**Tethered underwater ROV for pool competitions**

**Who needs it and why**
- A university team inspects and works on props in pools, with an occasional day in the sea.
- The pilot sits on the pool deck and flies by live video.

**Goals**
- Move ahead, astern, sideways, up and down, and turn on the spot.
- Push at least 50 N ahead and sideways, and 40 N up and down.
- Show the view ahead. Let the crew see a leak without opening anything.
- Float up slowly if power fails, and lie level within 5 degrees. The ballast must adjust for sea water.

**Limits**
- Body, without cables: 600 x 500 x 300 mm, to fit the transport crate.
- Mass: 10 kg at most.
- Depth rating: 10 m, IP68.
- Supply from the surface: 48 V, 25 A fuse; 880 W at full thrust.
- Tether: a 12 mm power cable and an 8 mm Ethernet cable, already bought. A snag pulls 220 N astern, and none of that may reach the connectors.
- Hauled out on one rope, with a snatch of twice its weight.
- Competition rule: no 12.5 mm probe may reach a turning blade.

**Service**
- The electronics come out at the poolside with hand tools and no soldering.

**Volume, cost and maker**
- One vehicle a year.
- Materials and bought parts: US$4,000.
- Built by the team, with a small prototype shop. There is no money for moulds and nobody to weld.

---

**What the pool asks for**

At 10 m the water presses with 0.1 MPa, which is mild. The harder demands are 50 N sideways as well as ahead, a body that nearly weighs nothing in water, and a tether that can pull 220 N. Hauling out with a snatch is 2 x 89 N = 178 N at the expected 9 kg, so the snag is the harder pull.

**Pushing sideways as hard as ahead**

I plan on 22 N a thruster. Two thrusters facing ahead and two facing sideways give only 44 N each way. Four set at 45 degrees on the corners all work in both directions: 4 x 22 x 0.707 = 62 N. They also turn the vehicle with 4 x 22 x 0.268 m = 23.6 N m. Two upright thrusters at mid-length give 44 N of lift and can correct roll. Nothing drives pitch, so weight and buoyancy must keep the vehicle level.

With all six outside the frame the body measures 535 x 451 mm, inside the crate's limits.

**A hull that floats its own frame**

A flat-sided box is easy to pack, but a 150 mm wide wall 6.35 mm thick would bend at 0.5 x 0.1 x (150/6.35)² = 28 MPa. A tube of that wall carries 0.1 x 76.2/6.35 = 1.2 MPa. It is cast acrylic, so the crew can see a leak.

A four-inch tube would displace 3.2 litres less at the same length, and foam would have to replace that. A six-inch tube 312 mm long displaces 5.7 litres, and with frame and thrusters the vehicle reaches about 9.1. Against 8.9 kg that leaves about 2 N of lift.

The front cap is a flat acrylic window 12 mm thick. The rear cap is aluminium and holds all the connectors. Its floor is hollowed to 4 mm, because the tail is heavy.

**A thin frame that takes the tether**

Two 3 mm side plates of 6061 aluminium are riveted to a deck over two angles. Polyethylene sheet would need 12 mm for the same stiffness, and weighs nothing in water, so it would not help keep the vehicle upright. Here the metal lies low and the tube high.

A cord bridle from the rear posts takes the tether's pull. At 220 N each post sees about 110 N aft and 45 N inward, 114 mm above its weakest hole. Taken as a free cantilever it reaches 168 + 39 = 207 MPa, against a yield of 240. Between bridle and plugs each cable makes a slack bight.

The bridle ends in an eye. The one rope is tied into it for good, for tending and for hauling out. Hung from a top rail, the vehicle would heel by about 50 degrees, and its weight would pull 68 N sideways. The two middle posts, taken alone, would then reach about 210 MPa at the rivets of their cleats, and 420 in a snatch of twice the weight.

The rope is polypropylene, which floats, and it has no hook. A steel one would weigh 85 g in water, 455 mm behind the middle, and could sink the tail past the 5 degrees allowed.

**One thruster, six times**

Finished thrusters would put the dearest item in the vehicle six times over. The cost aim decides for bare outrunner motors in our own printed housings.

A sealed motor needs a shaft seal that wears. A flooded one, with its windings in epoxy, needs none and is cooled by the water. It turns the 76 mm propeller directly. With 50 mm of pitch, 22 N asks for 22 x 0.05/6.28 = 0.175 N m before blade drag. The motor gives 0.2 N m rated and 0.28 peak, at 4,200 rpm. That leaves 0.025 for the drag, which is still to be worked out.

The shaft runs in two acetal bushes. Thrust bears on 59 mm² of flange, or 0.37 MPa. A collar takes it the other way. Propellers are right-handed to port and left-handed to starboard, so parallel pairs cancel their torque when they push the same way.

**Losing 44 W inside a plastic tube**

Six motors at 11.5 A and 12 V take 828 W. Sent at 12 V that is 69 A in the tether, so two 48-to-12 V converters ride on board. Each feeds three motors, whose bursts total 48 A of its 50. At 95 per cent efficiency they lose 44 W.

Still air cannot take that from two modules of 58 x 37 mm. They are screwed to a 10 mm aluminium bridge that stands on the rear cap. I estimate 0.75 K/W to the water, or 33 K. The controllers' loss comes on top and has yet to be added. The bridge also carries a bent chassis with controllers and terminal strips. A printed bulkhead ahead of it holds computer, interface board and camera.

**Leads that must not find a propeller**

Four leads run along the lower rails and two up the rear posts. All six loop behind the rear cap, near the rear inlets. They are tied to rails, posts and the deck's tail. Guards with 10 mm openings stand between loops and blades.

**Making one of each**

With no moulds, the duct, motor base, nose cone and propellers are printed in nylon powder, which allows thin struts and blades without supports. The bearing seats are then reamed in line.

Deck and side plates are flat laser blanks, riveted because nobody welds. The corner brackets, cradles and most guards are filament prints in PLA. Prints inside the warm tube are PETG. Seal seats are turned, since cast tube is not round enough to seal on.

**Putting it together and opening it**

The frame is riveted first. Each motor is built, slid into its duct, and bolted to bracket or mount. The tray is built onto the rear cap. Tube and window slide on, and four M6 rods close the housing at 1 N m a nut, since acrylic crazes. After a vacuum test the housing is screwed to the deck.

To open it, unplug the cables, swing the bridle up out of the way, take off the rear nuts and pry at two notches in the cap. The tray comes out with the cap. Wires end in plugs and ring lugs.

For level trim, five steel plates (0.7 kg) and two vials of shot sit at the bow, and foam under the tail. Studs amidships take two more plates for the sea.

**Check against the brief**

- *Size:* met, 535 x 451 x 254 mm against 600 x 500 x 300.
- *Mass:* 8.9 kg estimated, to be weighed.
- *50 N ahead and sideways:* 62 N by rating, to be tested. Running ahead, all four thrusters work in reverse through their nozzles. They must keep 80 per cent of their thrust, with a guard at each end of the nozzle.
- *40 N up and down:* 44 N by rating, to be tested. Rising is the reversed direction, with little margin: it must keep 91 per cent, and a nozzle shaped for one direction seldom does. The upright thrusters need a stronger motor, or a nozzle alike at both ends.
- *Turning on the spot:* 23.6 N m by rating, to be tested.
- *10 m, IP68:* stresses are low, with 1.25 x 0.1 x (76/12)² = 5 MPa in the window and about 3 x 33 = 99 at the rear floor's holes, against 240; sealing is to be tested.
- *880 W at 48 V:* to be tested. The motors take 872 W by calculation, or 18 A, which leaves only 8 W for the electronics. Their regulator can give 15, so their draw must be added up and the motors' share cut to suit. All six motors in a burst would draw 25.3 A and could blow the fuse, so the software must scale all six commands down together and hold their sum at 18 A or less; that limit isn't in the design yet.
- *View ahead, leaks visible:* met, through a clear window and tube.
- *Floating and level within 5 degrees:* to be tested. The 2 N of lift is the gap between two estimates; if weighing closes it, the foam must grow. The estimate is 2 degrees nose down to 4 up, depending on how much tether it carries, with about 1 degree of heel, since the tray's loads nearly cancel from side to side. It holds only with a rope that floats and no steel hook in the bridle's eye.
- *Sea water:* two plates weigh about 240 g in water, against 230 g of extra lift. Met by calculation.
- *220 N snag:* met at 207 MPa of 240. That the plugs stay unloaded is to be tested.
- *Hauling with a snatch:* met through the bridle's eye, into which the rope is tied for good. The 178 N puts 89 N aft on each rear post, against 110 in a snag. A top rail would miss it.
- *12.5 mm probe:* met. All six thrusters have guards at inlet and outlet, and the widest gap between their rings is 11 mm. With guards only where leads or the bow call for them, four openings would let the probe in. The thrust must be tested with all guards on, since they will cost some of it. The surface switch is still to be off before hands come near.
- *No soldering:* met, by plugs and ring lugs.
- *US$4,000:* not costed; the parts must be priced before ordering. Bare motors, stock tube, flat blanks and prints without tools serve it.

Other weak spots: PLA prints soften in a hot car, so the brackets, cradles and PLA guards must change to PETG, the motors must not run under load in air, and bush wear is untested.

design.py (build123d, millimetres) builds the pieces and their assembly, and ends with product, the parts list, where each made piece names the folder of its shop programs. Its other words: bodies: what moves as one, the first standing still; joins: how the copies of a body hold; joints: a tree, each at 0 in the pose drawn; cables: drawn only; order: each copy with the way it comes from, and how far; show: about six seconds of the product at work; yearly: how many are made in a year; spec: the ratings, loads, sizes and flows of such a product; drives: what moves each axis; balances: it walks, flies, swims or balances. Part 1 of 3:

FILE: design.py
"""Tethered underwater vehicle: a clear pressure tube in a riveted aluminium cage, with six ducted thrusters.

x points forward through the window, y to port, z up from the feet.
"""
import math

from build123d import *


# ---------------------------------------------------------------- Frame
FRAME_L, FRAME_W, FRAME_H = 381, 235, 254
PLATE_T = 3
BAR = 25.4  # width of the top rail and the corner posts, and pitch of the spare holes
POST_W = 19  # width of the middle posts, the skid and its struts
POST_X = 41.3
WINDOW_R = 4
EDGE_BREAK = 0.3  # the programs take it off the open edges of side plates, deck, deck angles and rear cap
DECK_Z = 76
ANGLE_LEG, ANGLE_T = 25, 3
SIDE_Y = FRAME_W / 2
INNER_Y = SIDE_Y - PLATE_T
CORNER_X = (FRAME_L - BAR) / 2
RAIL_Z = DECK_Z - PLATE_T - ANGLE_LEG  # underside of the lower rail
RAIL_Y = INNER_Y - ANGLE_LEG  # its inner edge
DECK_WINDOWS = ((40, 130), (-100, 14), (-165, -142))
M3_CLEAR, M4_CLEAR, M6_CLEAR = 3.4, 4.5, 6.6
SPARE_HOLE = 5
RAIL_HOLES_X, RAIL_HOLES_Z = [k * BAR for k in (-5, -2, -1, 0, 1, 2, 5)], 65
TOP_HOLES_X, TOP_HOLES_Z = [k * BAR for k in (-4.5, -3.5, 3.5, 4.5)], 238
RIVET_D, RIVET_HOLE, RIVET_HEAD, RIVET_BULB = 4, 4.1, 8.4, 5.8
RIVETS_X, RIVET_Z, RIVET_Y = (-171.5, -81, 81, 171.5), 59, INNER_Y - 14
CLEAT_LEG, CLEAT_RIVET_Z = 30, 91  # a short angle ties each middle post to the deck, against a pull on the top rail
CORNER_Z, CORNER_PITCH = 142, 38  # corner thrusters' height, and pitch of the corner posts' holes
BRACKET_H, BRACKET_FLOOR, BRACKET_ROOM = 52, 4, 28
BRACKET_GRIP = 6  # under the heads of its bolts
BRACKET_DEPTH = BAR / math.sqrt(2)
VECTOR_ANGLE = 45
LIFT_Z = 119  # vertical thrusters' height
MOUNT_L, MOUNT_H, MOUNT_T, MOUNT_BOW = 114, 41, 5, 3
VIAL_D, VIAL_X, VIAL_L = 26, 100, 89
TIE_W, TIE_T = 2.5, 1
LEAD_TIES_X, VIAL_TIES_X = (58, -92), (106, 126)
DECK_PLAY = 0.5  # to each side plate; the angles set the frame's width
# No thruster acts on pitch, so plates under the bow and foam under the tail level the vehicle. Two more plates go amidships for sea water.
TRIM_SIZE, TRIM_PLATES, TRIM_PITCH, TRIM_STUD_L = (40, 144, 3), 5, 80, 30
TRIM_X, MIDSHIP_X = 162, (DECK_WINDOWS[0][0] + DECK_WINDOWS[1][1]) / 2
FLOAT_SIZE, FLOAT_TIES_Y = (25, 176, 60), (-50, 50)
FLOAT_X = (FLOAT_SIZE[0] - FRAME_L) / 2
# A polyester bridle from the rear posts' upper holes is hitched round both tether cables, and ends in an eye by which the vehicle is hauled out
CORD_D, BRIDLE_AT, HITCH = 3, (-CORNER_X, CORNER_Z + 1.5 * CORNER_PITCH), (-465, 10, 218)
EYE_W, EYE_L = 24, 50  # the rope is tied into it for good
# From hitch to plug each cable makes a bight, which stays slack until the tether leads 90 degrees off dead aft, whichever way
BIGHT_X, BIGHT_TOP = (-298, -402), (-41, 324)  # its two flanks; its crown as (y, z)
POST_TIE_Z = 218  # holds a rear thruster's lead
STERN_TIE_Y = 35  # holds a side's other two leads on the deck's tail, well inboard of the rear inlet
LOOP_AT, LOOP_W, LOOP_SLOPE = (-365, 72, 178), 80, 30  # where a side's three leads are bound together at the far end of their loop; its width and slope

# ---------------------------------------------------------------- Pressure housing, rated for 10 m of water
AXIS_Z = 168.5
TUBE_OD, TUBE_ID, TUBE_L = 152.4, 139.7, 312  # six-inch cast tube, quarter-inch wall; picked for a measured bore of 138 to 140.6
TUBE_FRONT = 174
TUBE_REAR = TUBE_FRONT - TUBE_L
TUBE_SEAT, SEAT_L = 141, 21  # bored at both ends, since cast tube strays too far to seal on
TUBE_LEAD, CHAMFER_ANGLE = 3, 20  # lead-in to ISO 3601-2: the mouth is 0.8 wider than the fitted rings
CAP_W, CAP_T = 159, 12
FRONT_CAP_R, REAR_CAP_R = 3, 40
PLUG_OD, PLUG_LEAD = 140.7, 2
FRONT_PLUG_ID, FRONT_PLUG_L = 124, 12
REAR_PLUG_ID, REAR_PLUG_L = 130, 20
POCKET_D, FLOOR_T = 129, 4  # the rear cap is hollowed to lighten the tail
PRY_R, PRY_W, PRY_DEPTH, PRY_CORNER = 72, 18, 2.5, 5  # a notch at each side lets a flat blade lever the tube off the rear rings
SEAL_BORE, SEAL_CORD, SEAL_ROOT, SEAL_GROOVE = 134, 3.5, 135.4, 4.7
FRONT_SEALS, REAR_SEALS = (5.5,), (6, 13)
FACE_SEAL_BORE, FACE_SEAL_CORD, FACE_GROOVE_W, FACE_GROOVE_DEPTH = 143, 2, 2.6, 1.5  # the window bears on the 2.1 mm land outside the groove
ROD_SQUARE, ROD_L, ROD_FRONT = 117, 370, 204  # the nuts take 1 N m, no more: acrylic crazes
CRADLE_L, CRADLE_W, CRADLE_FOOT_W, CRADLE_FOOT_T, CRADLE_H = 32, 144, 178, 5, 49
CRADLE_SCREWS = (13, 164)  # pitch along and across
CRADLES_X = (TUBE_FRONT - CRADLE_L / 2 - 0.5, TUBE_REAR + CRADLE_L / 2 + 0.5)
PORT_PITCH, SMALL_PORT, LARGE_PORT, PORT_PLAY, PORT_NUT_H = 1.5, 12, 16, 0.2, 6
POWER_PORT, DATA_PORT, VENT_PORT = (-19, 40), (19, 40), (0, -48)  # (y, z) from the tube's axis
SENSOR_PORT = (-24, 0)  # depth sensor
LEAD_PORTS = [(s * y, z) for y, z in ((44, -15), (47, 12), (26, -39)) for s in (1, -1)]  # in the thrusters' order
SMALL_PORTS, LARGE_PORTS = [*LEAD_PORTS, VENT_PORT, SENSOR_PORT], [POWER_PORT, DATA_PORT]
PORT_CORD, PORT_GROOVE_DEPTH, PORT_GROOVE_W = 1.5, 1.15, 2.1
SOCKET_TAIL = 16  # from the cap's outer face to where the maker's inboard leads leave
LEAD_PLUG = dict(thread=SMALL_PORT, flats=20, body=15, sleeve=22, sleeve_to=32, length=62, tip=9)
TETHER_PLUG = dict(thread=LARGE_PORT, flats=25, body=30, sleeve=34, sleeve_to=42, length=100, tip=15)

# ---------------------------------------------------------------- Thruster: z along the flow, from the middle of the foot, which faces +x
DUCT_OD, DUCT_ID, DUCT_OUTLET_D = 97, 79, 92
INLET_Z, OUTLET_Z = -30, 18
FOOT_X, FOOT_W, FOOT_PITCH = 50, 28, 19
INSERT_D, INSERT_L = 4, 5
POD_D = 41  # nose, base, propeller hub and tail cone
NOSE_Z, BASE_Z, TAIL_Z = (-68, -36), (-36, -22), (2.5, 41)
STRUT_T, STRUT_Z = 3, (6, 17.5)
ARM_T, ARM_END_W, ARM_END_R, ARM_END_Z, ARM_PLAY = 4, 8, 44.3, (-26, -16), 0.2
ARM_SCREW_R, ARM_SCREW_Z = 49, -21
PILOT, SMALL_PILOT, CAMERA_PILOT = 2.3, 1.7, 1.5  # for thread-forming screws of 2.9, 2.2 and 1.9
WEB_Z, CUP_D = (-31, -27.5), 36
BEARING_Z, BEARING_TUBE_D = (-35, -8), 13
BUSH_BORE, BUSH_OD, BUSH_L, BUSH_FLANGE, BUSH_T = 5, 7, 5, 11, 1
STATOR_OD, STATOR_ID, STATOR_Z, STATOR_TEETH = 28, 11, (-20, -10), 9
RING_OD, RING_ID, RING_Z, MAGNET_ID, MAGNETS = 35, 33, (-21, -2), 29, 12
END_PLAY = 0.1
HUB_Z, HUB_BOSS_D, HUB_BORE = (-5.5, -1), 10, 4
HUB_SPIGOT_D = RING_ID - 0.1
SHOULDER_Z = BEARING_Z[1] + BUSH_T + END_PLAY
SHAFT_D, SHAFT_PRESS_D, SHAFT_Z, SHAFT_FLAT = 4.92, 4.03, (-44, 1.2), 2  # 0.08 of play in the bushes, of which soaking takes 0.02
CLIP_BORE, CLIP_OD, CLIP_T, CLIP_Z = 3.2, 7, 0.6, (-0.95, -0.3)  # DIN 6799; its groove lies just above the hub
FLUSH_D, FLUSH_R = 4, 11  # water passes through propeller and hub to the windings
COLLAR_D, COLLAR_L = 12, 6
COLLAR_Z = BEARING_Z[0] - BUSH_T - END_PLAY - COLLAR_L / 2
FLAT_L = 5
PROP_D, PROP_PITCH, PROP_BLADES, PROP_Z, BLADE_Z = 76, 50, 3, (-21, 1.5), -9
BLADE_ROWS = ((17, 20, 3), (25, 27, 2.6), (33, 28, 2.2), (39, 17, 1.8))  # radius, chord, thickness
PROP_SCREW_R = 9.5
NOSE_SCREW_R, NOSE_SCREW_Z = 14, -41
LEAD_D, LEAD_Z, LEAD_TURN = 6.3, -40, 45
SPLICE_R, SPLICE_W = (9, 12), 6  # joint of lead and windings
WELL_R, WELL_W, WELL_Z, WELL_WALL = (8, 15), 9, -45.5, 1.2  # the resin's room round the joint
SNOUT_R, SNOUT_BORE = 26, 8.3  # it runs on round 13 mm of the lead's jacket
GUARD_T, GUARD_RIM_H, GUARD_RINGS, GUARD_SPOKES, GUARD_BAR = 3, 5, ((18.5, 23), (31.5, 33.5), (42, 46)), 18, 2
INTAKE_D, INTAKE_BORE, INTAKE_Z, INTAKE_SLOTS = 105, 92, (-41, -27), 44
GRILLE_H, GRILLE_RINGS, GRILLE_SPOKES = 10, ((21, 25), (36, 38), (49, INTAKE_D / 2)), 24
GUARD_TIE_R, GRILLE_TIE_R = 36.5, 30
SLOT_SIZE, TIED_SLOTS = (4.4, 8), ((19, 41), (3, 25))  # ties through two of its slots hold each collar to its grille: port, starboard
# The guards of the four corner inlets lie between duct and lead. The rear ones face the leads' loops, and no opening passes a doubled lead
INLET_GUARD_Z, INLET_GUARD_RINGS, INLET_GUARD_SPOKES = -36.5, ((POD_D / 2 + 0.3, 23.5), (33.5, 35.5), (45.5, DUCT_OD / 2)), 20

# ---------------------------------------------------------------- Electronics tray: x as the vehicle's, y and z from the tube's axis
BRIDGE_Y, BRIDGE_Z, BRIDGE_H, BRIDGE_X = (6, 16), -6, 76, (-120, -61)  # the heat bridge's web
HEEL_T, HEEL_SIZE, HEEL_PITCH = 5, (36, 40), (22, 24)  # its heel on the rear cap
HEEL_AT = (sum(BRIDGE_Y) / 2, BRIDGE_Z)
ISLAND_D, ISLAND_AT = 44, HEEL_AT  # full thickness of the cap under the heel
CHASSIS_T, CHASSIS_BEND = 2, 2
SPINE_REAR, SPINE_Y, SPINE_Z = -110, (BRIDGE_Y[1], BRIDGE_Y[1] + CHASSIS_T), (-48, 38)
SPINE_SCREWS_X = (-103, -85)
LEDGE_X, LEDGE_Y = (-104, 44), -30
TOE_Y, TOE_Z = -10, (-12, 26)
TOE_STUDS = [(0, z) for z in (-4, 18)]
MODULE_Z, EAR_T = -8, 5
BRICK_X, BRICK_PITCH = -91, 38  # one converter above the other, their screws clear of the cap's plug
BRICK_SIZE, BRICK_HOLES, BRICK_PINS, BRICK_PIN_L = (58.4, 36.8, 13), (47.2, 26.2), (50.8, 15.24), 3.5  # the DOSA quarter-brick standard
BRICK_PIN_D, PIN_PLAY = (1, 1.6), 0.3  # input and output
POWER_SIZE, POWER_X = (144, BRIDGE_H), -49  # the power board; what follows is measured from its middle
POWER_POSTS, POST_HOLE, POST_L = [(68, 33), (68, -33), (34, 0)], 4.2, 25
INLET_SOCKET, REGULATOR_SOCKET, BANK_SOCKET_X, POWER_PITCH = (-1, 0), (62, 0), 48, 5.7
PEG_D, PEG_AT = 1.8, (5.62, 2.48)  # a Molex Mega-Fit socket's keying peg, from its middle and from its last pins
REGULATOR_X, REGULATOR_SIZE, REGULATOR_PITCH = 33, (26, 44, 16), 54
STRIPS_X, STRIP_PITCH, STRIP_W, STRIP_H, STRIP_ROWS, STRIP_SCREW_H = (-61, 3), 12, 30, 17, 18, 14
ESC_SIZE, ESC_PITCH, ESC_Y = (17, 32, 6), 22, -8
PHASE_W, PHASE_SOCKET_L, PHASE_PLUG_L, PHASE_GRIP = 12, 5, 9, 0.04  # keyed plug at each controller's motor end
RACK_X, RACK_L, RACK_W, RACK_H, RACK_PITCH = sum(LEDGE_X) / 2, 148, 40, 9, 139
ESCS_X = [RACK_X + (k - 2.5) * ESC_PITCH for k in range(6)]
BULKHEAD_X, BULKHEAD_T, BULKHEAD_D, BULKHEAD_RIM = 55, 5, 136.5, (4, 14)
PAD_S, PAD_T, PAD_SINK, PAD_ANGLES = 12, 3, 1, (90, 210, 330)  # felt takes up the stray of the tube's bore
PROBE_SIZE = (14, 5, 3)  # leak probe, at the ring's lowest point
WALL_Y, WALL_Z, WALL_FRONT = (-48, -44), -40, 158
SHELF_Z, SHELF_Y, SHELF_FRONT, BOSS_H = (26, 30), 18, 146, 3
PI_SIZE, PI_HOLES, PI_AT = (85, 56), (58, 49), (122.5, -3)  # Raspberry Pi hole pattern; its middle as (x, z)
PCB_T = 1.6
BOARD_SIZE, BOARD_HOLES, BOARD_AT, BOARD_HOLE = (72, 50), (64, 42), (107, -10), 2.7
BOARD_Z = SHELF_Z[1] + BOSS_H
PULSE_SOCKETS = [(-22, (k - 2.5) * 7.2) for k in range(6)]
SUPPLY_SOCKET, PI_SOCKET, FAN_SOCKET = (-11, 19), (5, 19), (21, 19)
DEPTH_SOCKET, LEAK_SOCKET = (-6, -20), (6, -20)
CAMERA_X, CAMERA_FOOT, CAMERA_FOOT_T, CAMERA_W, CAMERA_SEAT_Z = 128, 18, 3.5, 30, 23
CAMERA_HOLES = [(y, z) for y in (-10.5, 10.5) for z in (0, 12.5)]  # Raspberry Pi camera, from its lens
CAMERA_SCREWS = [(CAMERA_X + 12, y) for y in (-8, 8)]
FAN_AT, FAN_S, FAN_T, FAN_P, FAN_BORE, FAN_HUB = (5, -38), 40, 10, 32, 37.4, 21
FAN_X = BULKHEAD_X + BULKHEAD_T + 2

CUT = Mode.SUBTRACT
UP = (Align.CENTER, Align.CENTER, Align.MIN)
SIDES = (1, -1)  # port, starboard


# ---------------------------------------------------------------- Features that many pieces share
def barrel(d, z0, z1, mode=Mode.ADD):
    """A cylinder on the z axis between two heights."""
    with Locations((0, 0, (z0 + z1) / 2)):
        Cylinder(d / 2, abs(z1 - z0), mode=mode)


def block(xs, ys, zs, mode=Mode.ADD):
    """A box between two values on each axis."""
    with Locations((sum(xs) / 2, sum(ys) / 2, sum(zs) / 2)):
        Box(*(abs(b - a) for a, b in (xs, ys, zs)), mode=mode)


def section(*points):
    """The half section, as (radius, z), of a turned shape."""
    return Face(Wire.make_polygon([(r, 0, z) for r, z in points]))


def hexagon(flats, z):
    """A hexagon at height z, with its corners on the x axis."""
    return Face(Wire.make_polygon([Vector(flats / math.sqrt(3), 0, z).rotate(Axis.Z, 60 * k) for k in range(6)]))


def place(origin, z_dir, x_dir=None):
    return Location(Plane(origin, x_dir=x_dir, z_dir=z_dir))


def facing(angle, r):
    """An upright sketch plane r from the z axis, facing outward."""
    out = Vector(1, 0, 0).rotate(Axis.Z, angle)
    return Plane(out * r, x_dir=out.rotate(Axis.Z, 90), z_dir=out)


def span(middle, width):
    return middle - width / 2, middle + width / 2


def corners(pitch, middle=(0, 0)):
    return [(u, v) for u in span(middle[0], pitch[0]) for v in span(middle[1], pitch[1])]


# ---------------------------------------------------------------- Frame
SIDE_BOLTS = [(s * CORNER_X, z) for s in SIDES for z in span(CORNER_Z, CORNER_PITCH)] + [(s * POST_X, LIFT_Z + k * BAR) for s in SIDES for k in (0, 1)]
SIDE_SPARES = ([(s * CORNER_X, z) for s in SIDES for z in span(CORNER_Z, 3 * CORNER_PITCH)] + [(x, RAIL_HOLES_Z) for x in RAIL_HOLES_X]
               + [(x, TOP_HOLES_Z) for x in TOP_HOLES_X] + [(-k * BAR, POST_W / 2) for k in range(8)])
DECK_RIVETS = [(x, s * RIVET_Y) for s in SIDES for x in RIVETS_X]
DECK_SCREWS = [p for x in CRADLES_X for p in corners(CRADLE_SCREWS, (x, 0))]
SIDE_RIVETS = [(x, RIVET_Z) for x in RIVETS_X] + [(s * POST_X, CLEAT_RIVET_Z) for s in SIDES]
CLEAT_RIVETS = [(end * POST_X, s * RIVET_Y) for s in SIDES for end in SIDES]
TRIM_STUDS = [(x, y) for x in (TRIM_X, MIDSHIP_X) for y in span(0, TRIM_PITCH)]


def make_side_plate():
    """Drawn flat, with y as the height."""
    end, post = FRAME_L / 2 - BAR, span(POST_X, POST_W)
    windows = [(xs, (DECK_Z, FRAME_H - BAR)) for xs in ((post[1], end), (-post[0], post[0]), (-end, -post[1]))]
    windows += [((POST_W - FRAME_L / 2, -POST_W / 2), (POST_W, RAIL_Z)), ((POST_W / 2, end), (-BAR, RAIL_Z))]  # over the skid; behind the front leg
    with BuildPart() as plate:
        with BuildSketch() as outline:
            Rectangle(FRAME_L, FRAME_H, align=(Align.CENTER, Align.MIN))
            for (x0, x1), (z0, z1) in windows:
                with Locations(((x0 + x1) / 2, (z0 + z1) / 2)):
                    Rectangle(x1 - x0, z1 - z0, mode=CUT)
            fillet(outline.vertices(), WINDOW_R)
        extrude(amount=PLATE_T)
        for d, spots in ((M4_CLEAR, SIDE_BOLTS), (SPARE_HOLE, SIDE_SPARES), (RIVET_HOLE, SIDE_RIVETS)):
            with Locations(*spots):
                Hole(d / 2)
    return plate.part


def make_deck():
    with BuildPart() as deck:
        with BuildSketch():
            RectangleRounded(FRAME_L, 2 * (INNER_Y - DECK_PLAY), 1)
            for x0, x1 in DECK_WINDOWS:
                with Locations(((x0 + x1) / 2, 0)):
                    RectangleRounded(x1 - x0, 2 * RAIL_Y, WINDOW_R, mode=CUT)
        extrude(amount=PLATE_T)
        for d, spots in ((RIVET_HOLE, DECK_RIVETS + CLEAT_RIVETS), (M4_CLEAR, DECK_SCREWS), (4, TRIM_STUDS)):
            with Locations(*spots):
                Hole(d / 2)
    return deck.part


def make_trim_plate():
    with BuildPart() as plate:
        with BuildSketch():
            RectangleRounded(*TRIM_SIZE[:2], WINDOW_R)
        extrude(amount=TRIM_SIZE[2])
        with GridLocations(0, TRIM_PITCH, 1, 2):
            Hole(M4_CLEAR / 2)
    return plate.part


def make_deck_angle():
    """The heel lies on the x axis; the leg along y meets the side plate, the leg along z the deck."""
    heel = DECK_Z - PLATE_T
    with BuildPart() as angle:
        with BuildSketch(Plane.YZ):
            Rectangle(ANGLE_LEG, ANGLE_T, align=Align.MIN)
            Rectangle(ANGLE_T, ANGLE_LEG, align=Align.MIN)
        extrude(amount=FRAME_L / 2, both=True)
        with Locations(*[(x, heel - RIVET_Z) for x in RIVETS_X], *[place((x, 0, INNER_Y - RIVET_Y), (0, 1, 0)) for x in (*RIVETS_X, POST_X, -POST_X)]):
            barrel(RIVET_HOLE, 0, ANGLE_T, CUT)
        with Locations(*[(x, heel - RAIL_HOLES_Z) for x in RAIL_HOLES_X]):
            barrel(SPARE_HOLE, 0, ANGLE_T, CUT)
    return angle.part


def make_post_cleat():
    """The heel lies on the x axis; the leg along y meets the deck, the leg along z the post."""
    with BuildPart() as cleat:
        with BuildSketch(Plane.YZ):
            Rectangle(CLEAT_LEG, ANGLE_T, align=Align.MIN)
            Rectangle(ANGLE_T, CLEAT_LEG, align=Align.MIN)
        extrude(amount=POST_W / 2, both=True)
        with Locations((0, INNER_Y - RIVET_Y), place((0, 0, CLEAT_RIVET_Z - DECK_Z), (0, 1, 0))):
            barrel(RIVET_HOLE, 0, ANGLE_T, CUT)
    return cleat.part


def make_stern_float():
    with BuildPart() as foam:
        Box(*FLOAT_SIZE)
    return foam.part


BRACKET_BOLTS = [place((0, y, 0), (1, 0, 1), (1, 0, -1)) for y in span(0, CORNER_PITCH)]  # z runs toward the post


def make_corner_bracket():
    """A wedge that turns a thruster by 45 degrees. The thruster's face lies on z = 0."""
    with BuildPart() as bracket:
        with BuildSketch(Plane.XZ) as wedge:
            Polygon((-BRACKET_DEPTH, 0), (BRACKET_DEPTH, 0), (0, BRACKET_DEPTH), align=None)
            chamfer(wedge.vertices().group_by(Axis.Y)[0], 1.2)
        extrude(amount=BRACKET_H / 2, both=True)
        barrel(BRACKET_ROOM, BRACKET_FLOOR, BRACKET_DEPTH, CUT)
        with GridLocations(FOOT_PITCH, FOOT_PITCH, 2, 2):
            barrel(M3_CLEAR, 0, BRACKET_FLOOR, CUT)
            barrel(6.4, BRACKET_FLOOR, BRACKET_DEPTH, CUT)
        for bolt in BRACKET_BOLTS:  # hexagon pockets hold the bolts' heads
            with Locations(bolt):
                barrel(M4_CLEAR, 0, BAR / 2, CUT)
            extrude(bolt * hexagon(7.3, BAR / 2 - BRACKET_GRIP), amount=-BAR / 2, mode=CUT)
    return bracket.part


def make_thruster_mount():
    with BuildPart() as mount:
        with BuildSketch() as outline:
            with BuildLine():
                for s in SIDES:
                    x, y = s * (MOUNT_L / 2 - MOUNT_BOW), s * MOUNT_H / 2
                    Line((-x, -y), (x, -y))
                    ThreePointArc((x, -y), (s * MOUNT_L / 2, 0), (x, y))
            make_face()
            fillet(outline.vertices(), 2)
        extrude(amount=MOUNT_T)
        with GridLocations(FOOT_PITCH, FOOT_PITCH, 2, 2):
            Hole(M3_CLEAR / 2)
        with GridLocations(2 * POST_X, 0, 2, 1):
            Hole(M4_CLEAR / 2)
    return mount.part


def make_cradle():
    """Drawn about the tube's axis, which is z; y is up."""
    floor = DECK_Z - AXIS_Z
    with BuildPart() as cradle:
        with BuildSketch() as outline:
            with Locations((0, floor)):
                Rectangle(CRADLE_FOOT_W, CRADLE_FOOT_T, align=(Align.CENTER, Align.MIN))
                Rectangle(CRADLE_W, CRADLE_H, align=(Align.CENTER, Align.MIN))
            fillet(outline.vertices().group_by(Axis.Y)[-1], 6)
            fillet([v for v in outline.vertices().group_by(Axis.Y)[1] if abs(v.X) < CRADLE_FOOT_W / 2 - 1], 3)
            Circle(TUBE_OD / 2 + 0.2, mode=CUT)
            with Locations(*[(s * ROD_SQUARE / 2, -ROD_SQUARE / 2) for s in SIDES]):
                Circle(M6_CLEAR / 2, mode=CUT)
        extrude(amount=CRADLE_L / 2, both=True)
        with Locations(*[place((across, floor, along), (0, 1, 0)) for along, across in corners(CRADLE_SCREWS)]):
            barrel(M4_CLEAR, 0, CRADLE_FOOT_T, CUT)
    return cradle.part


# ---------------------------------------------------------------- Pressure housing
def make_tube():
    slope = math.tan(math.radians(CHAMFER_ANGLE))
    end = [(TUBE_ID / 2, SEAT_L + (TUBE_SEAT - TUBE_ID) / 2 / slope), (TUBE_SEAT / 2, SEAT_L), (TUBE_SEAT / 2, TUBE_LEAD), (TUBE_SEAT / 2 + TUBE_LEAD * slope, 0), (TUBE_OD / 2, 0)]
    with BuildPart() as tube:
        revolve(section(*end, *[(r, TUBE_L - z) for r, z in reversed(end)]), Axis.Z)
    return tube.part


PLUG_NOSE_D = PLUG_OD - 2 * PLUG_LEAD * math.tan(math.radians(CHAMFER_ANGLE))


def cap(corner, hollow, plug, seals):
    """A square flange under z = 0, and a hollow plug with seal grooves above it."""
    with BuildPart() as body:
        with BuildSketch():
            RectangleRounded(CAP_W, CAP_W, corner)
            with GridLocations(ROD_SQUARE, ROD_SQUARE, 2, 2):
                Circle(M6_CLEAR / 2, mode=CUT)
        extrude(amount=-CAP_T)
        revolve(section((hollow / 2, 0), (PLUG_OD / 2, 0), (PLUG_OD / 2, plug - PLUG_LEAD), (PLUG_NOSE_D / 2, plug), (hollow / 2, plug)), Axis.Z)
        for z0, z1 in (span(z, SEAL_GROOVE) for z in seals):
            revolve(section((SEAL_ROOT / 2, z0), (PLUG_OD / 2, z0), (PLUG_OD / 2, z1), (SEAL_ROOT / 2, z1)), Axis.Z, mode=CUT)
    return body.part


FACE_GROOVE_R = (FACE_SEAL_BORE / 2, FACE_SEAL_BORE / 2 + FACE_GROOVE_W)  # the water presses the ring onto the inner flank


def make_front_cap():
    with BuildPart() as window:
        add(cap(FRONT_CAP_R, FRONT_PLUG_ID, FRONT_PLUG_L, FRONT_SEALS))
        with BuildSketch():
            Circle(FACE_GROOVE_R[1])
            Circle(FACE_GROOVE_R[0], mode=CUT)
        extrude(amount=-FACE_GROOVE_DEPTH, mode=CUT)
    return window.part


HEEL_SCREWS = corners(HEEL_PITCH, HEEL_AT)
HEEL_THREAD, HEEL_DRILL = 8.2, 9.4  # depths of their blind holes


def make_rear_cap():
    with BuildPart() as plate:
        add(cap(REAR_CAP_R, REAR_PLUG_ID, REAR_PLUG_L, REAR_SEALS))
        with BuildSketch():
            Circle(POCKET_D / 2)
            with Locations(ISLAND_AT):
                Circle(ISLAND_D / 2, mode=CUT)
        extrude(amount=FLOOR_T - CAP_T, mode=CUT)
        with BuildSketch(), PolarLocations(PRY_R + PRY_W / 2, 2):
            RectangleRounded(PRY_W, PRY_W, PRY_CORNER)
        extrude(amount=-PRY_DEPTH, mode=CUT)
        for d, ports in ((SMALL_PORT, SMALL_PORTS), (LARGE_PORT, LARGE_PORTS)):
            with Locations(*ports):
                barrel(d + PORT_PLAY, -CAP_T, 0, CUT)
        with Locations(*HEEL_SCREWS):
            barrel(4, -HEEL_THREAD, 0, CUT)
            barrel(3.3, -HEEL_DRILL, 0, CUT)
    return plate.part


def make_o_ring(bore, cord):
    with BuildPart() as ring:
        Torus((bore + cord) / 2, cord / 2)
    return ring.part


def port_groove(thread):
    """The groove for the face seal under a fitting's shoulder."""
    r0, r1 = span((thread + 2 + PORT_CORD) / 2, PORT_GROOVE_W)
    return section((r0, 0), (r1, 0), (r1, PORT_GROOVE_DEPTH), (r0, PORT_GROOVE_DEPTH))


def make_socket(thread, flats, body, sleeve, sleeve_to, length, tip):
    """Bulkhead half of a wet-mate connector. It seats on z = 0."""
    with BuildPart() as socket:
        extrude(hexagon(flats, 0), amount=7)
        barrel(thread, -CAP_T, 0)
        barrel(thread - 2, -SOCKET_TAIL, -CAP_T)
        barrel(body, 7, sleeve_to - 10)
        revolve(port_groove(thread), Axis.Z, mode=CUT)
    return socket.part


def make_plug(thread, flats, body, sleeve, sleeve_to, length, tip):
    """Cable half, with its moulded boot."""
    with BuildPart() as plug:
        revolve(section((0, sleeve_to - 10), (body / 2, sleeve_to - 10), (body / 2, length - 16), (tip / 2, length - 6), (tip / 2, length), (0, length)), Axis.Z)
    return plug.part


def make_sleeve(thread, flats, body, sleeve, sleeve_to, length, tip):
    """Locking sleeve with grip flutes."""
    with BuildPart() as nut:
        barrel(sleeve, 8, sleeve_to)
        chamfer(nut.edges().filter_by(GeomType.CIRCLE), 1)
        barrel(body, 8, sleeve_to, CUT)
        with PolarLocations(sleeve / 2 + 1, 8):
            barrel(3.4, 8, sleeve_to, CUT)
    return nut.part


def make_port_nut(thread, flats):
    with BuildPart() as nut:
        extrude(hexagon(flats, 0), amount=PORT_NUT_H)
        Hole(thread / 2)
    return nut.part


def make_vent_plug():
    with BuildPart() as plug:
        barrel(21, 0, 6)
        chamfer(plug.edges().sort_by(Axis.Z)[-1], 1)
        barrel(SMALL_PORT, -CAP_T, 0)
        revolve(port_groove(SMALL_PORT), Axis.Z, mode=CUT)
        extrude(hexagon(6, 6), amount=-5, mode=CUT)
    return plug.part


def make_depth_sensor():
    with BuildPart() as sensor:
        barrel(20, 0, 12)
        chamfer(sensor.edges().sort_by(Axis.Z)[-1], 1)
        barrel(SMALL_PORT, -CAP_T, 0)
        barrel(SMALL_PORT - 2, -SOCKET_TAIL, -CAP_T)
        revolve(port_groove(SMALL_PORT), Axis.Z, mode=CUT)
        barrel(4, 8, 12, CUT)  # the water's way to the diaphragm
    return sensor.part


# ---------------------------------------------------------------- Thruster
def make_duct():
    """The nozzle, its foot, and the tail cone on four struts."""
    throat, outer, outlet, pod = DUCT_ID / 2, DUCT_OD / 2, DUCT_OUTLET_D / 2, POD_D / 2
    with BuildPart() as duct:
        with BuildSketch(Plane.XZ):
            with BuildLine():
                bore = Line((throat, -14), (throat, 4))
                TangentArc(bore @ 1, (outlet - 2, OUTLET_Z), tangent=(0, 1))
                Polyline((outlet - 2, OUTLET_Z), (outlet, OUTLET_Z), (outer - 1, -8), (outer, -12), (outer, INLET_Z + 1), (outer - 1, INLET_Z), (outer - 3, INLET_Z))
                TangentArc(bore @ 0, (outer - 3, INLET_Z), tangent=(0, -1))
            make_face()
            with BuildLine():
                ThreePointArc((pod, TAIL_Z[0]), (14.5, 23), (0.5, TAIL_Z[1]))
                Polyline((0.5, TAIL_Z[1]), (0, TAIL_Z[1]), (0, TAIL_Z[1] - 9), (13, 17), (pod - 4, TAIL_Z[0]), (pod, TAIL_Z[0]))
            make_face()
        revolve(axis=Axis.Z)
        for k in range(4):
            with BuildSketch(facing(45 + 90 * k, pod - 4)):
                with Locations((0, sum(STRUT_Z) / 2)):
                    SlotOverall(STRUT_Z[1] - STRUT_Z[0], STRUT_T, rotation=90)
            extrude(amount=outlet - 1.2 - (pod - 4))
        with BuildSketch(Plane.YZ.offset(FOOT_X)):
            RectangleRounded(FOOT_W, FOOT_W, 5)
        extrude(amount=-7)
        with PolarLocations(0, 4):
            block((outer - 2, ARM_SCREW_R), span(0, 10), ARM_END_Z)
            block((throat - 2, ARM_END_R + ARM_PLAY), span(0, ARM_END_W + 2 * ARM_PLAY), (INLET_Z, ARM_END_Z[1]), CUT)
        with PolarLocations(0, 4), Locations(place((ARM_SCREW_R, 0, ARM_SCREW_Z), (1, 0, 0))):
            CounterSinkHole(1.6, 2.9, depth=6, counter_sink_angle=90)
        with Locations(*[place((FOOT_X, y, z), (1, 0, 0)) for y, z in corners((FOOT_PITCH, FOOT_PITCH))]):
            barrel(INSERT_D, -INSERT_L - 1.5, 0, CUT)
    return duct.part


NOSE_SCREWS = [Rot(0, 0, LEAD_TURN + s * 90) * Pos(NOSE_SCREW_R, 0, 0) for s in SIDES]
LEAD_WAY = Rot(0, 0, LEAD_TURN) * place((0, 0, LEAD_Z), (1, 0, 0))  # z runs out along the lead
SNOUT_D = SNOUT_BORE + 2 * 1.1
ARM_ROWS = ((19, -29, 13), (41, ARM_SCREW_Z, 9))  # radius, middle, chord


def make_motor_base():
    """Bearing tube, web, four swept arms, and the well in which the lead is potted."""
    with BuildPart() as arm:
        for r, z, chord in ARM_ROWS:
            with BuildSketch(Plane.YZ.offset(r)), Locations((0, z)):
                SlotOverall(chord, ARM_T, rotation=90)
        loft()
        block((DUCT_ID / 2 + 0.2, ARM_END_R), span(0, ARM_END_W), ARM_END_Z)
        with Locations(place((0, 0, ARM_SCREW_Z), (1, 0, 0))):
            barrel(6.4, 34, ARM_END_R)
            barrel(PILOT, 35.2, ARM_END_R, CUT)
    with BuildPart() as base:
        barrel(POD_D, *BASE_Z)
        barrel(CUP_D, BASE_Z[0], WEB_Z[0], CUT)
        barrel(CUP_D, WEB_Z[1], BASE_Z[1], CUT)
        barrel(BEARING_TUBE_D, BEARING_Z[0], STATOR_Z[0])
        barrel(STATOR_ID - 0.2, STATOR_Z[0], BEARING_Z[1])
        chamfer(base.edges().group_by(Axis.Z)[-1], 0.4)
        barrel(BUSH_OD, *BEARING_Z, CUT)
        with PolarLocations(0, 4):
            add(arm.part)
        with Locations(*NOSE_SCREWS):
            barrel(9, BASE_Z[0], WEB_Z[0])
            barrel(PILOT, BASE_Z[0], WEB_Z[1], CUT)
        with Locations(Rot(0, 0, LEAD_TURN)):
            block((WELL_R[0] - WELL_WALL, WELL_R[1] + WELL_WALL), span(0, WELL_W + 2 * WELL_WALL), (WELL_Z, WEB_Z[0]))
            block((BUSH_FLANGE / 2, CUP_D / 2 + 0.5), span(0, WELL_W + 2 * WELL_WALL), (BEARING_Z[0] + 1, WEB_Z[0]))
            block((WELL_R[1], CUP_D / 2 + 0.5), span(0, WELL_W + 2 * WELL_WALL), (BASE_Z[0], WEB_Z[0]))
        with Locations(LEAD_WAY):
            barrel(SNOUT_D, WELL_R[1], SNOUT_R)
            barrel(SNOUT_BORE, WELL_R[1] - 1, SNOUT_R - 1, CUT)
            barrel(LEAD_D + 0.2, WELL_R[1], SNOUT_R, CUT)
        with Locations(Rot(0, 0, LEAD_TURN)):
            block(WELL_R, span(0, WELL_W), (WELL_Z, WEB_Z[0]), CUT)
            block((SPLICE_R[0] - 0.25, SPLICE_R[1] + 0.25), span(0, SPLICE_W + 0.5), WEB_Z, CUT)
    return base.part


def make_lead_potting():
    """Poured with the well's mouth up, and degassed; the stator's glue has shut the slot below it."""
    with BuildPart() as resin:
        with Locations(Rot(0, 0, LEAD_TURN)):
            block(WELL_R, span(0, WELL_W), (WELL_Z, WEB_Z[0]))
            block(SPLICE_R, span(0, SPLICE_W), (LEAD_Z - LEAD_D / 2, WEB_Z[0]), CUT)
        with Locations(LEAD_WAY):
            barrel(SNOUT_BORE, WELL_R[1], SNOUT_R - 1)
            barrel(LEAD_D, SPLICE_R[1], SNOUT_R, CUT)
    return resin.part


def make_nose_cone():
    pod, lip = POD_D / 2, CUP_D / 2 - 0.2
    tip, rim = NOSE_Z
    with BuildPart() as nose:
        with BuildSketch(Plane.XZ):
            with BuildLine():
                Line((pod, rim), (pod, rim - 6))
                ThreePointArc((pod, rim - 6), (15.5, tip + 11.5), (1.5, tip))
                Polyline((1.5, tip), (0, tip), (0, tip + 4), (12, tip + 12), (lip - 1.5, rim - 12), (lip - 1.5, rim + 1.5), (lip, rim + 1.5), (lip, rim), (pod, rim))
            make_face()
        revolve(axis=Axis.Z)
        with Locations(*NOSE_SCREWS):
            barrel(9, rim - 13, rim)
            barrel(9.6, rim, rim + 2, CUT)
            barrel(3.2, NOSE_SCREW_Z, rim, CUT)
            barrel(6.2, tip, NOSE_SCREW_Z, CUT)
        with Locations(LEAD_WAY):
            barrel(SNOUT_D + 0.6, WELL_R[1], pod + 1, CUT)
        with Locations(Rot(0, 0, LEAD_TURN)):
            block((WELL_R[1], pod + 1), span(0, SNOUT_D + 0.6), (LEAD_Z, rim + 2), CUT)
            for r, z in ((WELL_R[1] + WELL_WALL + 0.3, WELL_Z - 0.5), (pod, rim)):  # room for the well
                block((0, r), span(0, WELL_W + 2 * WELL_WALL + 0.6), (z, rim + 2), CUT)
    return nose.part


FLUSH_HOLES = [tuple(Vector(FLUSH_R, 0).rotate(Axis.Z, a))[:2] for a in (60, 120, 240, 300)]


def make_propeller_right():
    with BuildPart() as blade:
        for r, chord, thick in BLADE_ROWS:
            with BuildSketch(Plane.YZ.offset(r)), Locations((0, BLADE_Z)):
                Ellipse(chord / 2, thick / 2, rotation=math.degrees(math.atan2(PROP_PITCH, 2 * math.pi * r)))
        loft()
        barrel(PROP_D, *PROP_Z, Mode.INTERSECT)
    with BuildPart() as propeller:
        barrel(POD_D, *PROP_Z)
        with PolarLocations(0, PROP_BLADES, start_angle=30):
            add(blade.part)
        barrel(RING_OD + 0.4, PROP_Z[0], HUB_Z[1], CUT)
        chamfer(propeller.edges().group_by(Axis.Z)[0].sort_by(SortBy.RADIUS)[0], 0.6)
        with PolarLocations(PROP_SCREW_R, 2):
            barrel(M3_CLEAR, HUB_Z[1], PROP_Z[1], CUT)
        with Locations(*FLUSH_HOLES):
            barrel(FLUSH_D, HUB_Z[1], PROP_Z[1], CUT)
        barrel(CLIP_OD + 1, HUB_Z[1], PROP_Z[1], CUT)  # closes round the shaft's clip
    return propeller.part


def make_propeller_left():
    with BuildPart() as propeller:
        add(make_propeller_right())
        mirror(about=Plane.XZ, mode=Mode.REPLACE)
    return propeller.part


def make_rotor_hub():
    with BuildPart() as hub:
        barrel(HUB_SPIGOT_D, HUB_Z[0], RING_Z[1])
        chamfer(hub.edges().group_by(Axis.Z)[0], 0.4)
        barrel(RING_OD, RING_Z[1], HUB_Z[1])
        barrel(HUB_BOSS_D, SHOULDER_Z, HUB_Z[0])
        barrel(HUB_BORE, SHOULDER_Z, HUB_Z[1], CUT)
        with PolarLocations(PROP_SCREW_R, 2):
            barrel(3, *HUB_Z, CUT)
        with Locations(*FLUSH_HOLES):
            barrel(FLUSH_D, *HUB_Z, CUT)
    return hub.part


def make_shaft():
    with BuildPart() as shaft:
        barrel(SHAFT_D, SHAFT_Z[0], SHOULDER_Z)
        barrel(SHAFT_PRESS_D, SHOULDER_Z, SHAFT_Z[1])
        chamfer([shaft.edges().filter_by(GeomType.CIRCLE).sort_by(Axis.Z)[k] for k in (0, -1)], 0.4)
        revolve(section(*[(d / 2, z) for d, z in zip((CLIP_BORE, CLIP_BORE, SHAFT_D, SHAFT_D), CLIP_Z + CLIP_Z[::-1])]), Axis.Z, mode=CUT)
        block((SHAFT_FLAT, SHAFT_D), span(0, SHAFT_D), span(COLLAR_Z, FLAT_L), CUT)
    return shaft.part


def make_shaft_clip():
    with BuildPart() as clip:
        barrel(CLIP_OD, 0, CLIP_T)
        Hole(CLIP_BORE / 2)
        block((0, CLIP_OD), span(0, 2.7), (0, CLIP_T), CUT)
    return clip.part


def make_shaft_collar():
    with BuildPart() as collar:
        Cylinder(COLLAR_D / 2, COLLAR_L)
        Hole(BUSH_BORE / 2)
        chamfer(collar.edges().filter_by(GeomType.CIRCLE).group_by(SortBy.RADIUS)[-1], 0.3)
        with Locations(place((0, 0, 0), (1, 0, 0))):
            barrel(3, 0, COLLAR_D / 2, CUT)
    return collar.part


def make_stator():
    """Nine wound teeth, and the winding's sleeved tails, to which the lead is soldered."""
    z0, z1 = STATOR_Z
    with BuildPart() as stator:
        with BuildSketch(Plane.XY.offset(z0)):
            Circle(STATOR_OD / 2)
            Circle(STATOR_OD / 2 - 1.2, mode=CUT)
            with PolarLocations(STATOR_OD / 2, STATOR_TEETH, start_angle=LEAD_TURN + 180 / STATOR_TEETH):
                Rectangle(4, 1.6, mode=CUT)
            Circle(STATOR_ID / 2 + 2)
            with PolarLocations(10, STATOR_TEETH, start_angle=LEAD_TURN):
                Rectangle(6.6, 2.4)
            Circle(STATOR_ID / 2, mode=CUT)
        extrude(amount=z1 - z0)
        for k in range(STATOR_TEETH):
            with BuildSketch(facing(LEAD_TURN + 360 / STATOR_TEETH * k, 7.8)), Locations((0, (z0 + z1) / 2)):
                SlotOverall(z1 - z0 + 4, 5.4, rotation=90)
            extrude(amount=4.4)
        with Locations(Rot(0, 0, LEAD_TURN)):
            block(SPLICE_R, span(0, SPLICE_W), (LEAD_Z - LEAD_D / 2, z0 - 1))
    return stator.part


def make_magnet_ring():
    with BuildPart() as ring:
        with BuildSketch(Plane.XY.offset(STATOR_Z[0] - 0.5)):
            Circle(RING_ID / 2)
            Circle(MAGNET_ID / 2, mode=CUT)
            with PolarLocations(RING_ID / 2 - 1, MAGNETS):
                Rectangle(4, 1.2, mode=CUT)
        extrude(amount=STATOR_Z[1] - STATOR_Z[0] + 1)
        revolve(section((RING_ID / 2, RING_Z[0]), (RING_OD / 2, RING_Z[0]), (RING_OD / 2, RING_Z[1]), (RING_ID / 2, RING_Z[1])), Axis.Z)
    return ring.part


def make_bush():
    with BuildPart() as bush:
        barrel(BUSH_OD, BUSH_T - BUSH_L, 0)
        chamfer(bush.edges().sort_by(Axis.Z)[0], 0.3)
        barrel(BUSH_FLANGE, 0, BUSH_T)
        Hole(BUSH_BORE / 2)
    return bush.part


def web(rings, spokes, first):
    """Rings and spokes of a finger guard; no opening passes a 12.5 mm probe."""
    inner, outer = rings[0][0] + 1, rings[-1][1] - 1
    with BuildSketch() as grid:
        for r0, r1 in reversed(rings):
            Circle(r1)
            Circle(r0, mode=CUT)
        with PolarLocations((inner + outer) / 2, spokes, start_angle=first):
            Rectangle(outer - inner, GUARD_BAR)
    return grid.sketch


def make_outlet_guard():
    grid, (r0, r1) = web(GUARD_RINGS, GUARD_SPOKES, 45), GUARD_RINGS[-1]
    with BuildPart() as guard:
        extrude(grid, amount=GUARD_T)
        revolve(section((r0, 0), (r1, 0), (r1, GUARD_RIM_H - 1), (r1 - 1, GUARD_RIM_H), (r0, GUARD_RIM_H)), Axis.Z)
        block((r0 - 1, FOOT_X - 0.5), span(0, 18), (0, GUARD_RIM_H + 1))  # finger tab
    return guard.part


def make_inlet_guard():
    """Its rim seats on the duct's lip; the inner ring centres it on the motor base, whose arms key it."""
    grid, (r0, r1) = web(INLET_GUARD_RINGS, INLET_GUARD_SPOKES, 0), INLET_GUARD_RINGS[-1]
    (bore, inner), (z0, z1) = INLET_GUARD_RINGS[0], (INLET_GUARD_Z, INLET_GUARD_Z + GUARD_T)
    with BuildPart() as guard:
        extrude(grid.moved(Pos(0, 0, z0)), amount=GUARD_T)
        revolve(section((r0, z0), (r1, z0), (r1, INLET_Z), (r0, INLET_Z)), Axis.Z)
        with Locations(Rot(0, 0, LEAD_TURN)):  # a bay round the lead's snout
            block((bore, SNOUT_R + 0.5 + GUARD_BAR), span(0, SNOUT_D + 1 + 2 * GUARD_BAR), (z0, z1))
            block((0, SNOUT_R + 0.5), span(0, SNOUT_D + 1), (z0, z1), CUT)
        with PolarLocations(0, 4):
            block((0, inner + 1), span(0, ARM_T + 2 * ARM_PLAY), (z1 - GUARD_T / 2, z1), CUT)
    return guard.part


SLOT_Z = (INTAKE_Z[0] + INLET_Z) / 2 + 0.3


def slot_angle(k):
    return LEAD_TURN + 360 / INTAKE_SLOTS * k


def make_inlet_collar():
    z0, z1 = INTAKE_Z
    with BuildPart() as collar:
        barrel(INTAKE_D, z0, z1)
        barrel(INTAKE_BORE, z0, z1, CUT)
        barrel(DUCT_OD + 0.8, INLET_Z, z1, CUT)
        for k in range(2, INTAKE_SLOTS - 1):
            with BuildSketch(facing(slot_angle(k), DUCT_OD / 2 - 4)) as slot, Locations((0, SLOT_Z)):
                Rectangle(*SLOT_SIZE)
                chamfer(slot.vertices(), 1)  # rounded corners would droop in the print
        extrude(amount=10, mode=CUT)
        with Locations(LEAD_WAY):
            barrel(LEAD_D + 1.2, POD_D, INTAKE_D, CUT)
        with Locations(Rot(0, 0, LEAD_TURN)):  # open toward the duct, so that the intake comes off past the lead
            block((POD_D, INTAKE_D), span(0, LEAD_D + 1.2), (LEAD_Z, z1), CUT)
    return collar.part


GRILLE_Z = INTAKE_Z[0] - GRILLE_H


def make_inlet_grille():
    grid, (r0, r1) = web(GRILLE_RINGS, GRILLE_SPOKES, 0), GRILLE_RINGS[-1]
    with BuildPart() as grille:
        extrude(grid.moved(Pos(0, 0, GRILLE_Z)), amount=GUARD_T)
        revolve(section((r0, GRILLE_Z), (r1, GRILLE_Z), (r1, INTAKE_Z[0]), (r0, INTAKE_Z[0])), Axis.Z)
        with Locations(LEAD_WAY):
            barrel(LEAD_D + 1.2, POD_D, INTAKE_D, CUT)
    return grille.part

# ---------------------------------------------------------------- Electronics tray
BRICKS_Z = span(BRIDGE_Z, BRICK_PITCH)[::-1]  # the upper one feeds the starboard thrusters, the lower one the port ones
BRICK_SCREWS = [p for z in BRICKS_Z for p in corners(BRICK_HOLES, (BRICK_X, z))]
SPINE_SCREWS = [(x, z) for x in SPINE_SCREWS_X for z in BRICKS_Z]
STRIP_STUDS = [(x, z) for x in STRIPS_X for z in span(MODULE_Z, 5 * STRIP_PITCH)]  # to port
REGULATOR_STUDS = [(REGULATOR_X, z) for z in span(MODULE_Z, REGULATOR_PITCH)]  # to starboard
SPINE_POSTS = [(POWER_X + u, BRIDGE_Z + v) for u, v in POWER_POSTS]
POLES_Z = [MODULE_Z + (1.5 - k) * STRIP_PITCH for k in range(4)]  # three fused branches, then their return
# A converter's pins from its middle, with their diameters: plus in, enable, minus in, minus out, plus out.
# DOSA gives them as seen on the baseplate, with the inputs at the left and the plus pins in the upper row.
DOSA_PINS = [((end * BRICK_PINS[0] / 2, row * BRICK_PINS[1] / 2), BRICK_PIN_D[end > 0]) for end, row in ((-1, 1), (-1, 0), (-1, -1), (1, -1), (1, 1))]
CONVERTER_PINS = [((x, -y), d) for (x, y), d in DOSA_PINS]  # as seen on their tips, and so on the power board's front: the plus pins are the lower row
POWER_BRICKS = [(BRICK_X - POWER_X, z - BRIDGE_Z) for z in BRICKS_Z]
POWER_HOLES = [p for at in POWER_BRICKS for p in corners(BRICK_HOLES, at)] + POWER_POSTS
SOCKET_PEGS = [(x + PEG_AT[0], y + rows * POWER_PITCH / 2 + PEG_AT[1]) for x, y, rows in ((*INLET_SOCKET, 1), *[(BANK_SOCKET_X, y, 2) for _, y in POWER_BRICKS])]
RACK_SCREWS = [(x, ESC_Y) for x in span(RACK_X, RACK_PITCH)]
FAN_SCREWS = corners((FAN_P, FAN_P), FAN_AT)[::3]
BEND_R = CHASSIS_BEND + CHASSIS_T


def flange(length):
    """A right-angle bend and its leg. The sheet arrives along +x between y = 0 and its thickness, and turns toward +y."""
    with BuildSketch() as bend:
        with Locations((0, BEND_R)):
            Circle(BEND_R)
            Circle(CHASSIS_BEND, mode=CUT)
        Rectangle(BEND_R, BEND_R, align=Align.MIN, mode=Mode.INTERSECT)
        with Locations((CHASSIS_BEND, BEND_R)):
            Rectangle(CHASSIS_T, length - BEND_R, align=Align.MIN)
    return bend.sketch


def make_heat_bridge():
    """Carries the tray, and leads the converters' heat to the rear cap and so to the water: about 0.75 K/W in all, or 33 K at full thrust."""
    low, high = span(HEEL_AT[0], HEEL_SIZE[0])
    edge = [(TUBE_REAR, HEEL_SIZE[1] / 2), *[(x, BRIDGE_H / 2) for x in BRIDGE_X]]
    with BuildPart() as bridge:
        with BuildSketch(Plane.XZ.offset(-high)) as outline:
            Polygon(*[(x, BRIDGE_Z - z) for x, z in edge], *[(x, BRIDGE_Z + z) for x, z in reversed(edge)], align=None)
            fillet(outline.vertices(), 2)
        extrude(amount=HEEL_SIZE[0])
        for ys in ((low, BRIDGE_Y[0]), (BRIDGE_Y[1], high)):
            block((TUBE_REAR + HEEL_T, BRIDGE_X[1]), ys, span(BRIDGE_Z, BRIDGE_H), CUT)
        with Locations(*[place((TUBE_REAR, y, z), (1, 0, 0)) for y, z in HEEL_SCREWS]):
            barrel(M4_CLEAR, 0, HEEL_T, CUT)
        for d, spots in ((3, BRICK_SCREWS), (4, SPINE_SCREWS)):
            with Locations(*[place((x, 0, z), (0, 1, 0)) for x, z in spots]):
                barrel(d, *BRIDGE_Y, CUT)
    return bridge.part


def make_chassis():
    """An upright spine on the heat bridge, with a ledge for the controllers and a toe for the bulkhead."""
    (near, far), (low, top) = SPINE_Y, SPINE_Z
    ledge, toe = flange(far - LEDGE_Y), flange(far - TOE_Y)
    with BuildPart() as chassis:
        block((SPINE_REAR, BULKHEAD_X - BEND_R), SPINE_Y, (low, top - BEND_R))
        fillet(chassis.edges().filter_by(Axis.Y), 3)
        extrude(place((LEDGE_X[0], far, top - BEND_R), (1, 0, 0), (0, 0, 1)) * ledge, amount=LEDGE_X[1] - LEDGE_X[0])
        extrude(place((BULKHEAD_X - BEND_R, far, TOE_Z[1]), (0, 0, -1), (1, 0, 0)) * toe, amount=TOE_Z[1] - TOE_Z[0])
        for d, spots in ((4, STRIP_STUDS + REGULATOR_STUDS), (POST_HOLE, SPINE_POSTS), (M4_CLEAR, SPINE_SCREWS)):
            with Locations(*[place((x, near, z), (0, 1, 0)) for x, z in spots]):
                barrel(d, 0, CHASSIS_T, CUT)
        with Locations(*[place((BULKHEAD_X, y, z), (-1, 0, 0)) for y, z in TOE_STUDS]):
            barrel(4, 0, CHASSIS_T, CUT)
        with Locations(*RACK_SCREWS):
            barrel(3, top - CHASSIS_T, top, CUT)
    return chassis.part


def make_power_board():
    """Carries the two converters underneath, and their fuses, capacitors, clamps and sockets on top."""
    with BuildPart() as board:
        with BuildSketch():
            RectangleRounded(*POWER_SIZE, 3)
            with Locations(*POWER_HOLES):
                Circle(1.6, mode=CUT)
            with Locations(*SOCKET_PEGS):
                Circle(PEG_D / 2, mode=CUT)
            for at, d in CONVERTER_PINS:
                with Locations(*POWER_BRICKS), Locations(at):
                    Circle((d + PIN_PLAY) / 2, mode=CUT)
        extrude(amount=PCB_T)
    return board.part


def make_controller_rack():
    """Spaces and covers the six speed controllers on the chassis."""
    w, l, h = ESC_SIZE
    with BuildPart() as rack:
        with BuildSketch():
            RectangleRounded(RACK_L, RACK_W, 3)
        extrude(amount=RACK_H)
        chamfer(rack.edges().group_by(Axis.Z)[-1], 0.5)
        with GridLocations(ESC_PITCH, 0, len(ESCS_X), 1):
            Box(w + 0.8, l + 0.8, h + 0.4, align=UP, mode=CUT)
            Box(w - 4, RACK_W, h + 0.4, align=UP, mode=CUT)
            barrel(12, 0, RACK_H, CUT)
        with GridLocations(RACK_PITCH, 0, 2, 1):
            barrel(M3_CLEAR, 0, RACK_H, CUT)
    return rack.part


PAD_R = BULKHEAD_D / 2 - PAD_SINK
PAD_ARC = math.degrees(PAD_S / PAD_R)


def pad_section(z0, z1):
    return (PAD_R, z0), (PAD_R + PAD_T, z0), (PAD_R + PAD_T, z1), (PAD_R, z1)


def make_ring_pad():
    """Drawn as stuck on the ring, but not squeezed by the tube."""
    with BuildPart() as pad:
        revolve(Rot(0, 0, -PAD_ARC / 2) * section(*pad_section(*span(BULKHEAD_RIM[1] / 2, PAD_S))), Axis.Z, PAD_ARC)
    return pad.part


def make_leak_probe():
    with BuildPart() as probe:
        Box(*PROBE_SIZE, align=UP)
    return probe.part


def make_bulkhead():
    """A ring that steadies the tray in the tube, with the computer's wall and the board's shelf. z is the vehicle's x, from its rear face."""
    front = lambda x: x - BULKHEAD_X
    rim_w, rim_h = BULKHEAD_RIM
    with BuildPart() as bulkhead:
        with BuildSketch():
            Circle(BULKHEAD_D / 2 - rim_w)
            with Locations((0, SHELF_Z[1] + 6)):
                Rectangle(BULKHEAD_D, BULKHEAD_D, align=(Align.CENTER, Align.MIN), mode=CUT)  # open above the shelf, for the wires
            with Locations((WALL_Y[1] + 13, PI_AT[1])):
                RectangleRounded(22, 52, 3, mode=CUT)  # for the computer's plugs
            for d, spots in ((M4_CLEAR, TOE_STUDS), (3, [(y, z) for y in (30, 41, 52) for z in (-12, 12)] + [(41, -26), (41, 26)])):
                with Locations(*spots):
                    Circle(d / 2, mode=CUT)
        extrude(amount=BULKHEAD_T)
        with BuildSketch(), Locations(FAN_AT):
            RectangleRounded(FAN_S, FAN_S, 4)
        extrude(amount=front(FAN_X))
        for d, spots in ((FAN_BORE, [FAN_AT]), (PILOT, FAN_SCREWS)):
            with Locations(*spots):
                barrel(d, 0, front(FAN_X), CUT)
        revolve(section((BULKHEAD_D / 2 - rim_w, 0), (BULKHEAD_D / 2, 0), (BULKHEAD_D / 2, rim_h - 1), (BULKHEAD_D / 2 - 1, rim_h), (BULKHEAD_D / 2 - rim_w, rim_h)), Axis.Z)
        for angle in PAD_ANGLES:
            revolve(Rot(0, 0, angle - PAD_ARC / 2 - 0.3) * section(*pad_section(0, rim_h)), Axis.Z, PAD_ARC + 0.6, mode=CUT)
        block(WALL_Y, (WALL_Z, SHELF_Z[1]), (BULKHEAD_T, front(WALL_FRONT)))
        block((WALL_Y[0], SHELF_Y), SHELF_Z, (BULKHEAD_T, front(SHELF_FRONT)))
        with BuildSketch(Plane.YZ):  # the camera's seat, with a ramp that prints without support
            Polygon((SHELF_Z[0], front(CAMERA_X) - 4), (SHELF_Z[0], front(SHELF_FRONT)), (CAMERA_SEAT_Z, front(SHELF_FRONT)), (CAMERA_SEAT_Z, front(CAMERA_X)), align=None)
        extrude(amount=CAMERA_W / 2, both=True)
        bosses = [place((WALL_Y[1], z, front(x)), (1, 0, 0)) for x, z in corners(PI_HOLES, PI_AT)] + [place((y, SHELF_Z[1], front(x)), (0, 1, 0)) for x, y in corners(BOARD_HOLES, BOARD_AT)]
        with Locations(*bosses):
            Cone(2.7 + BOSS_H, 2.7, BOSS_H, align=UP)
            barrel(SMALL_PILOT, -4, BOSS_H, CUT)
        with Locations(*[place((y, 0, front(x)), (0, 1, 0)) for x, y in CAMERA_SCREWS]):
            barrel(PILOT, CAMERA_SEAT_Z, SHELF_Z[1], CUT)
    return bulkhead.part


def make_camera_bracket():
    """z is the vehicle's x, from the bracket's back."""
    with BuildPart() as bracket:
        block(span(0, CAMERA_W), (-6, CAMERA_SEAT_Z), (0, 4))
        fillet(bracket.edges().filter_by(Axis.Z).group_by(Axis.Y)[0], 3)
        block(span(0, CAMERA_W), (CAMERA_SEAT_Z - CAMERA_FOOT_T, CAMERA_SEAT_Z), (0, CAMERA_FOOT))
        with Locations(*CAMERA_HOLES):
            barrel(4.4, 4, 4 + BOSS_H)
            barrel(CAMERA_PILOT, 0, 4 + BOSS_H, CUT)
        with Locations(*[place((y, CAMERA_SEAT_Z, x - CAMERA_X), (0, -1, 0)) for x, y in CAMERA_SCREWS]):
            barrel(3.2, 0, CAMERA_FOOT_T, CUT)
    return bracket.part


def make_interface_board():
    with BuildPart() as board:
        with BuildSketch():
            RectangleRounded(*BOARD_SIZE, 3)
            with Locations(*corners(BOARD_HOLES)):
                Circle(BOARD_HOLE / 2, mode=CUT)
        extrude(amount=PCB_T)
    return board.part


def make_computer():
    """Single-board computer; the origin is the middle of its hole pattern."""
    x0, x1 = span(10, PI_SIZE[0])
    with BuildPart() as computer:
        with BuildSketch():
            with Locations((10, 0)):
                RectangleRounded(*PI_SIZE, 3)
            with Locations(*corners(PI_HOLES)):
                Circle(BOARD_HOLE / 2, mode=CUT)
        extrude(amount=PCB_T)
        for xs, ys, high in (((x1 - 19, x1 + 2), span(17.75, 16), 13.5),  # Ethernet
                             ((x1 - 15, x1 + 2), span(-1, 14), 16), ((x1 - 15, x1 + 2), span(-19, 14), 16),  # USB
                             (span(0, 50), span(24.5, 5), 8.5),  # pin header
                             (span(-3, 15), span(4.5, 15), 2.4), (span(13, 10), span(4.5, 15), 1),  # processor, memory
                             (span(14, 3), span(-16.5, 22), 5.5), (span(x0 + 4, 3), span(0, 22), 5.5),  # camera and display sockets
                             (span(-21, 9), (-28, -21), 3.2), (span(-6.5, 7), (-28, -21), 3), (span(7, 7), (-28, -21), 3)):
            block(xs, ys, (PCB_T, PCB_T + high))
    return computer.part


def make_camera():
    with BuildPart() as camera:
        with BuildSketch():
            with Locations((0, 2.5)):
                RectangleRounded(25, 24, 2)
            with Locations(*CAMERA_HOLES):
                Circle(1.1, mode=CUT)
        extrude(amount=1)
        block(span(0, 21), (-9.5, -4), (-2.6, 0))  # ribbon socket
        block(span(0, 8.5), span(0, 8.5), (1, 5))
        barrel(7, 5, 8)
    return camera.part
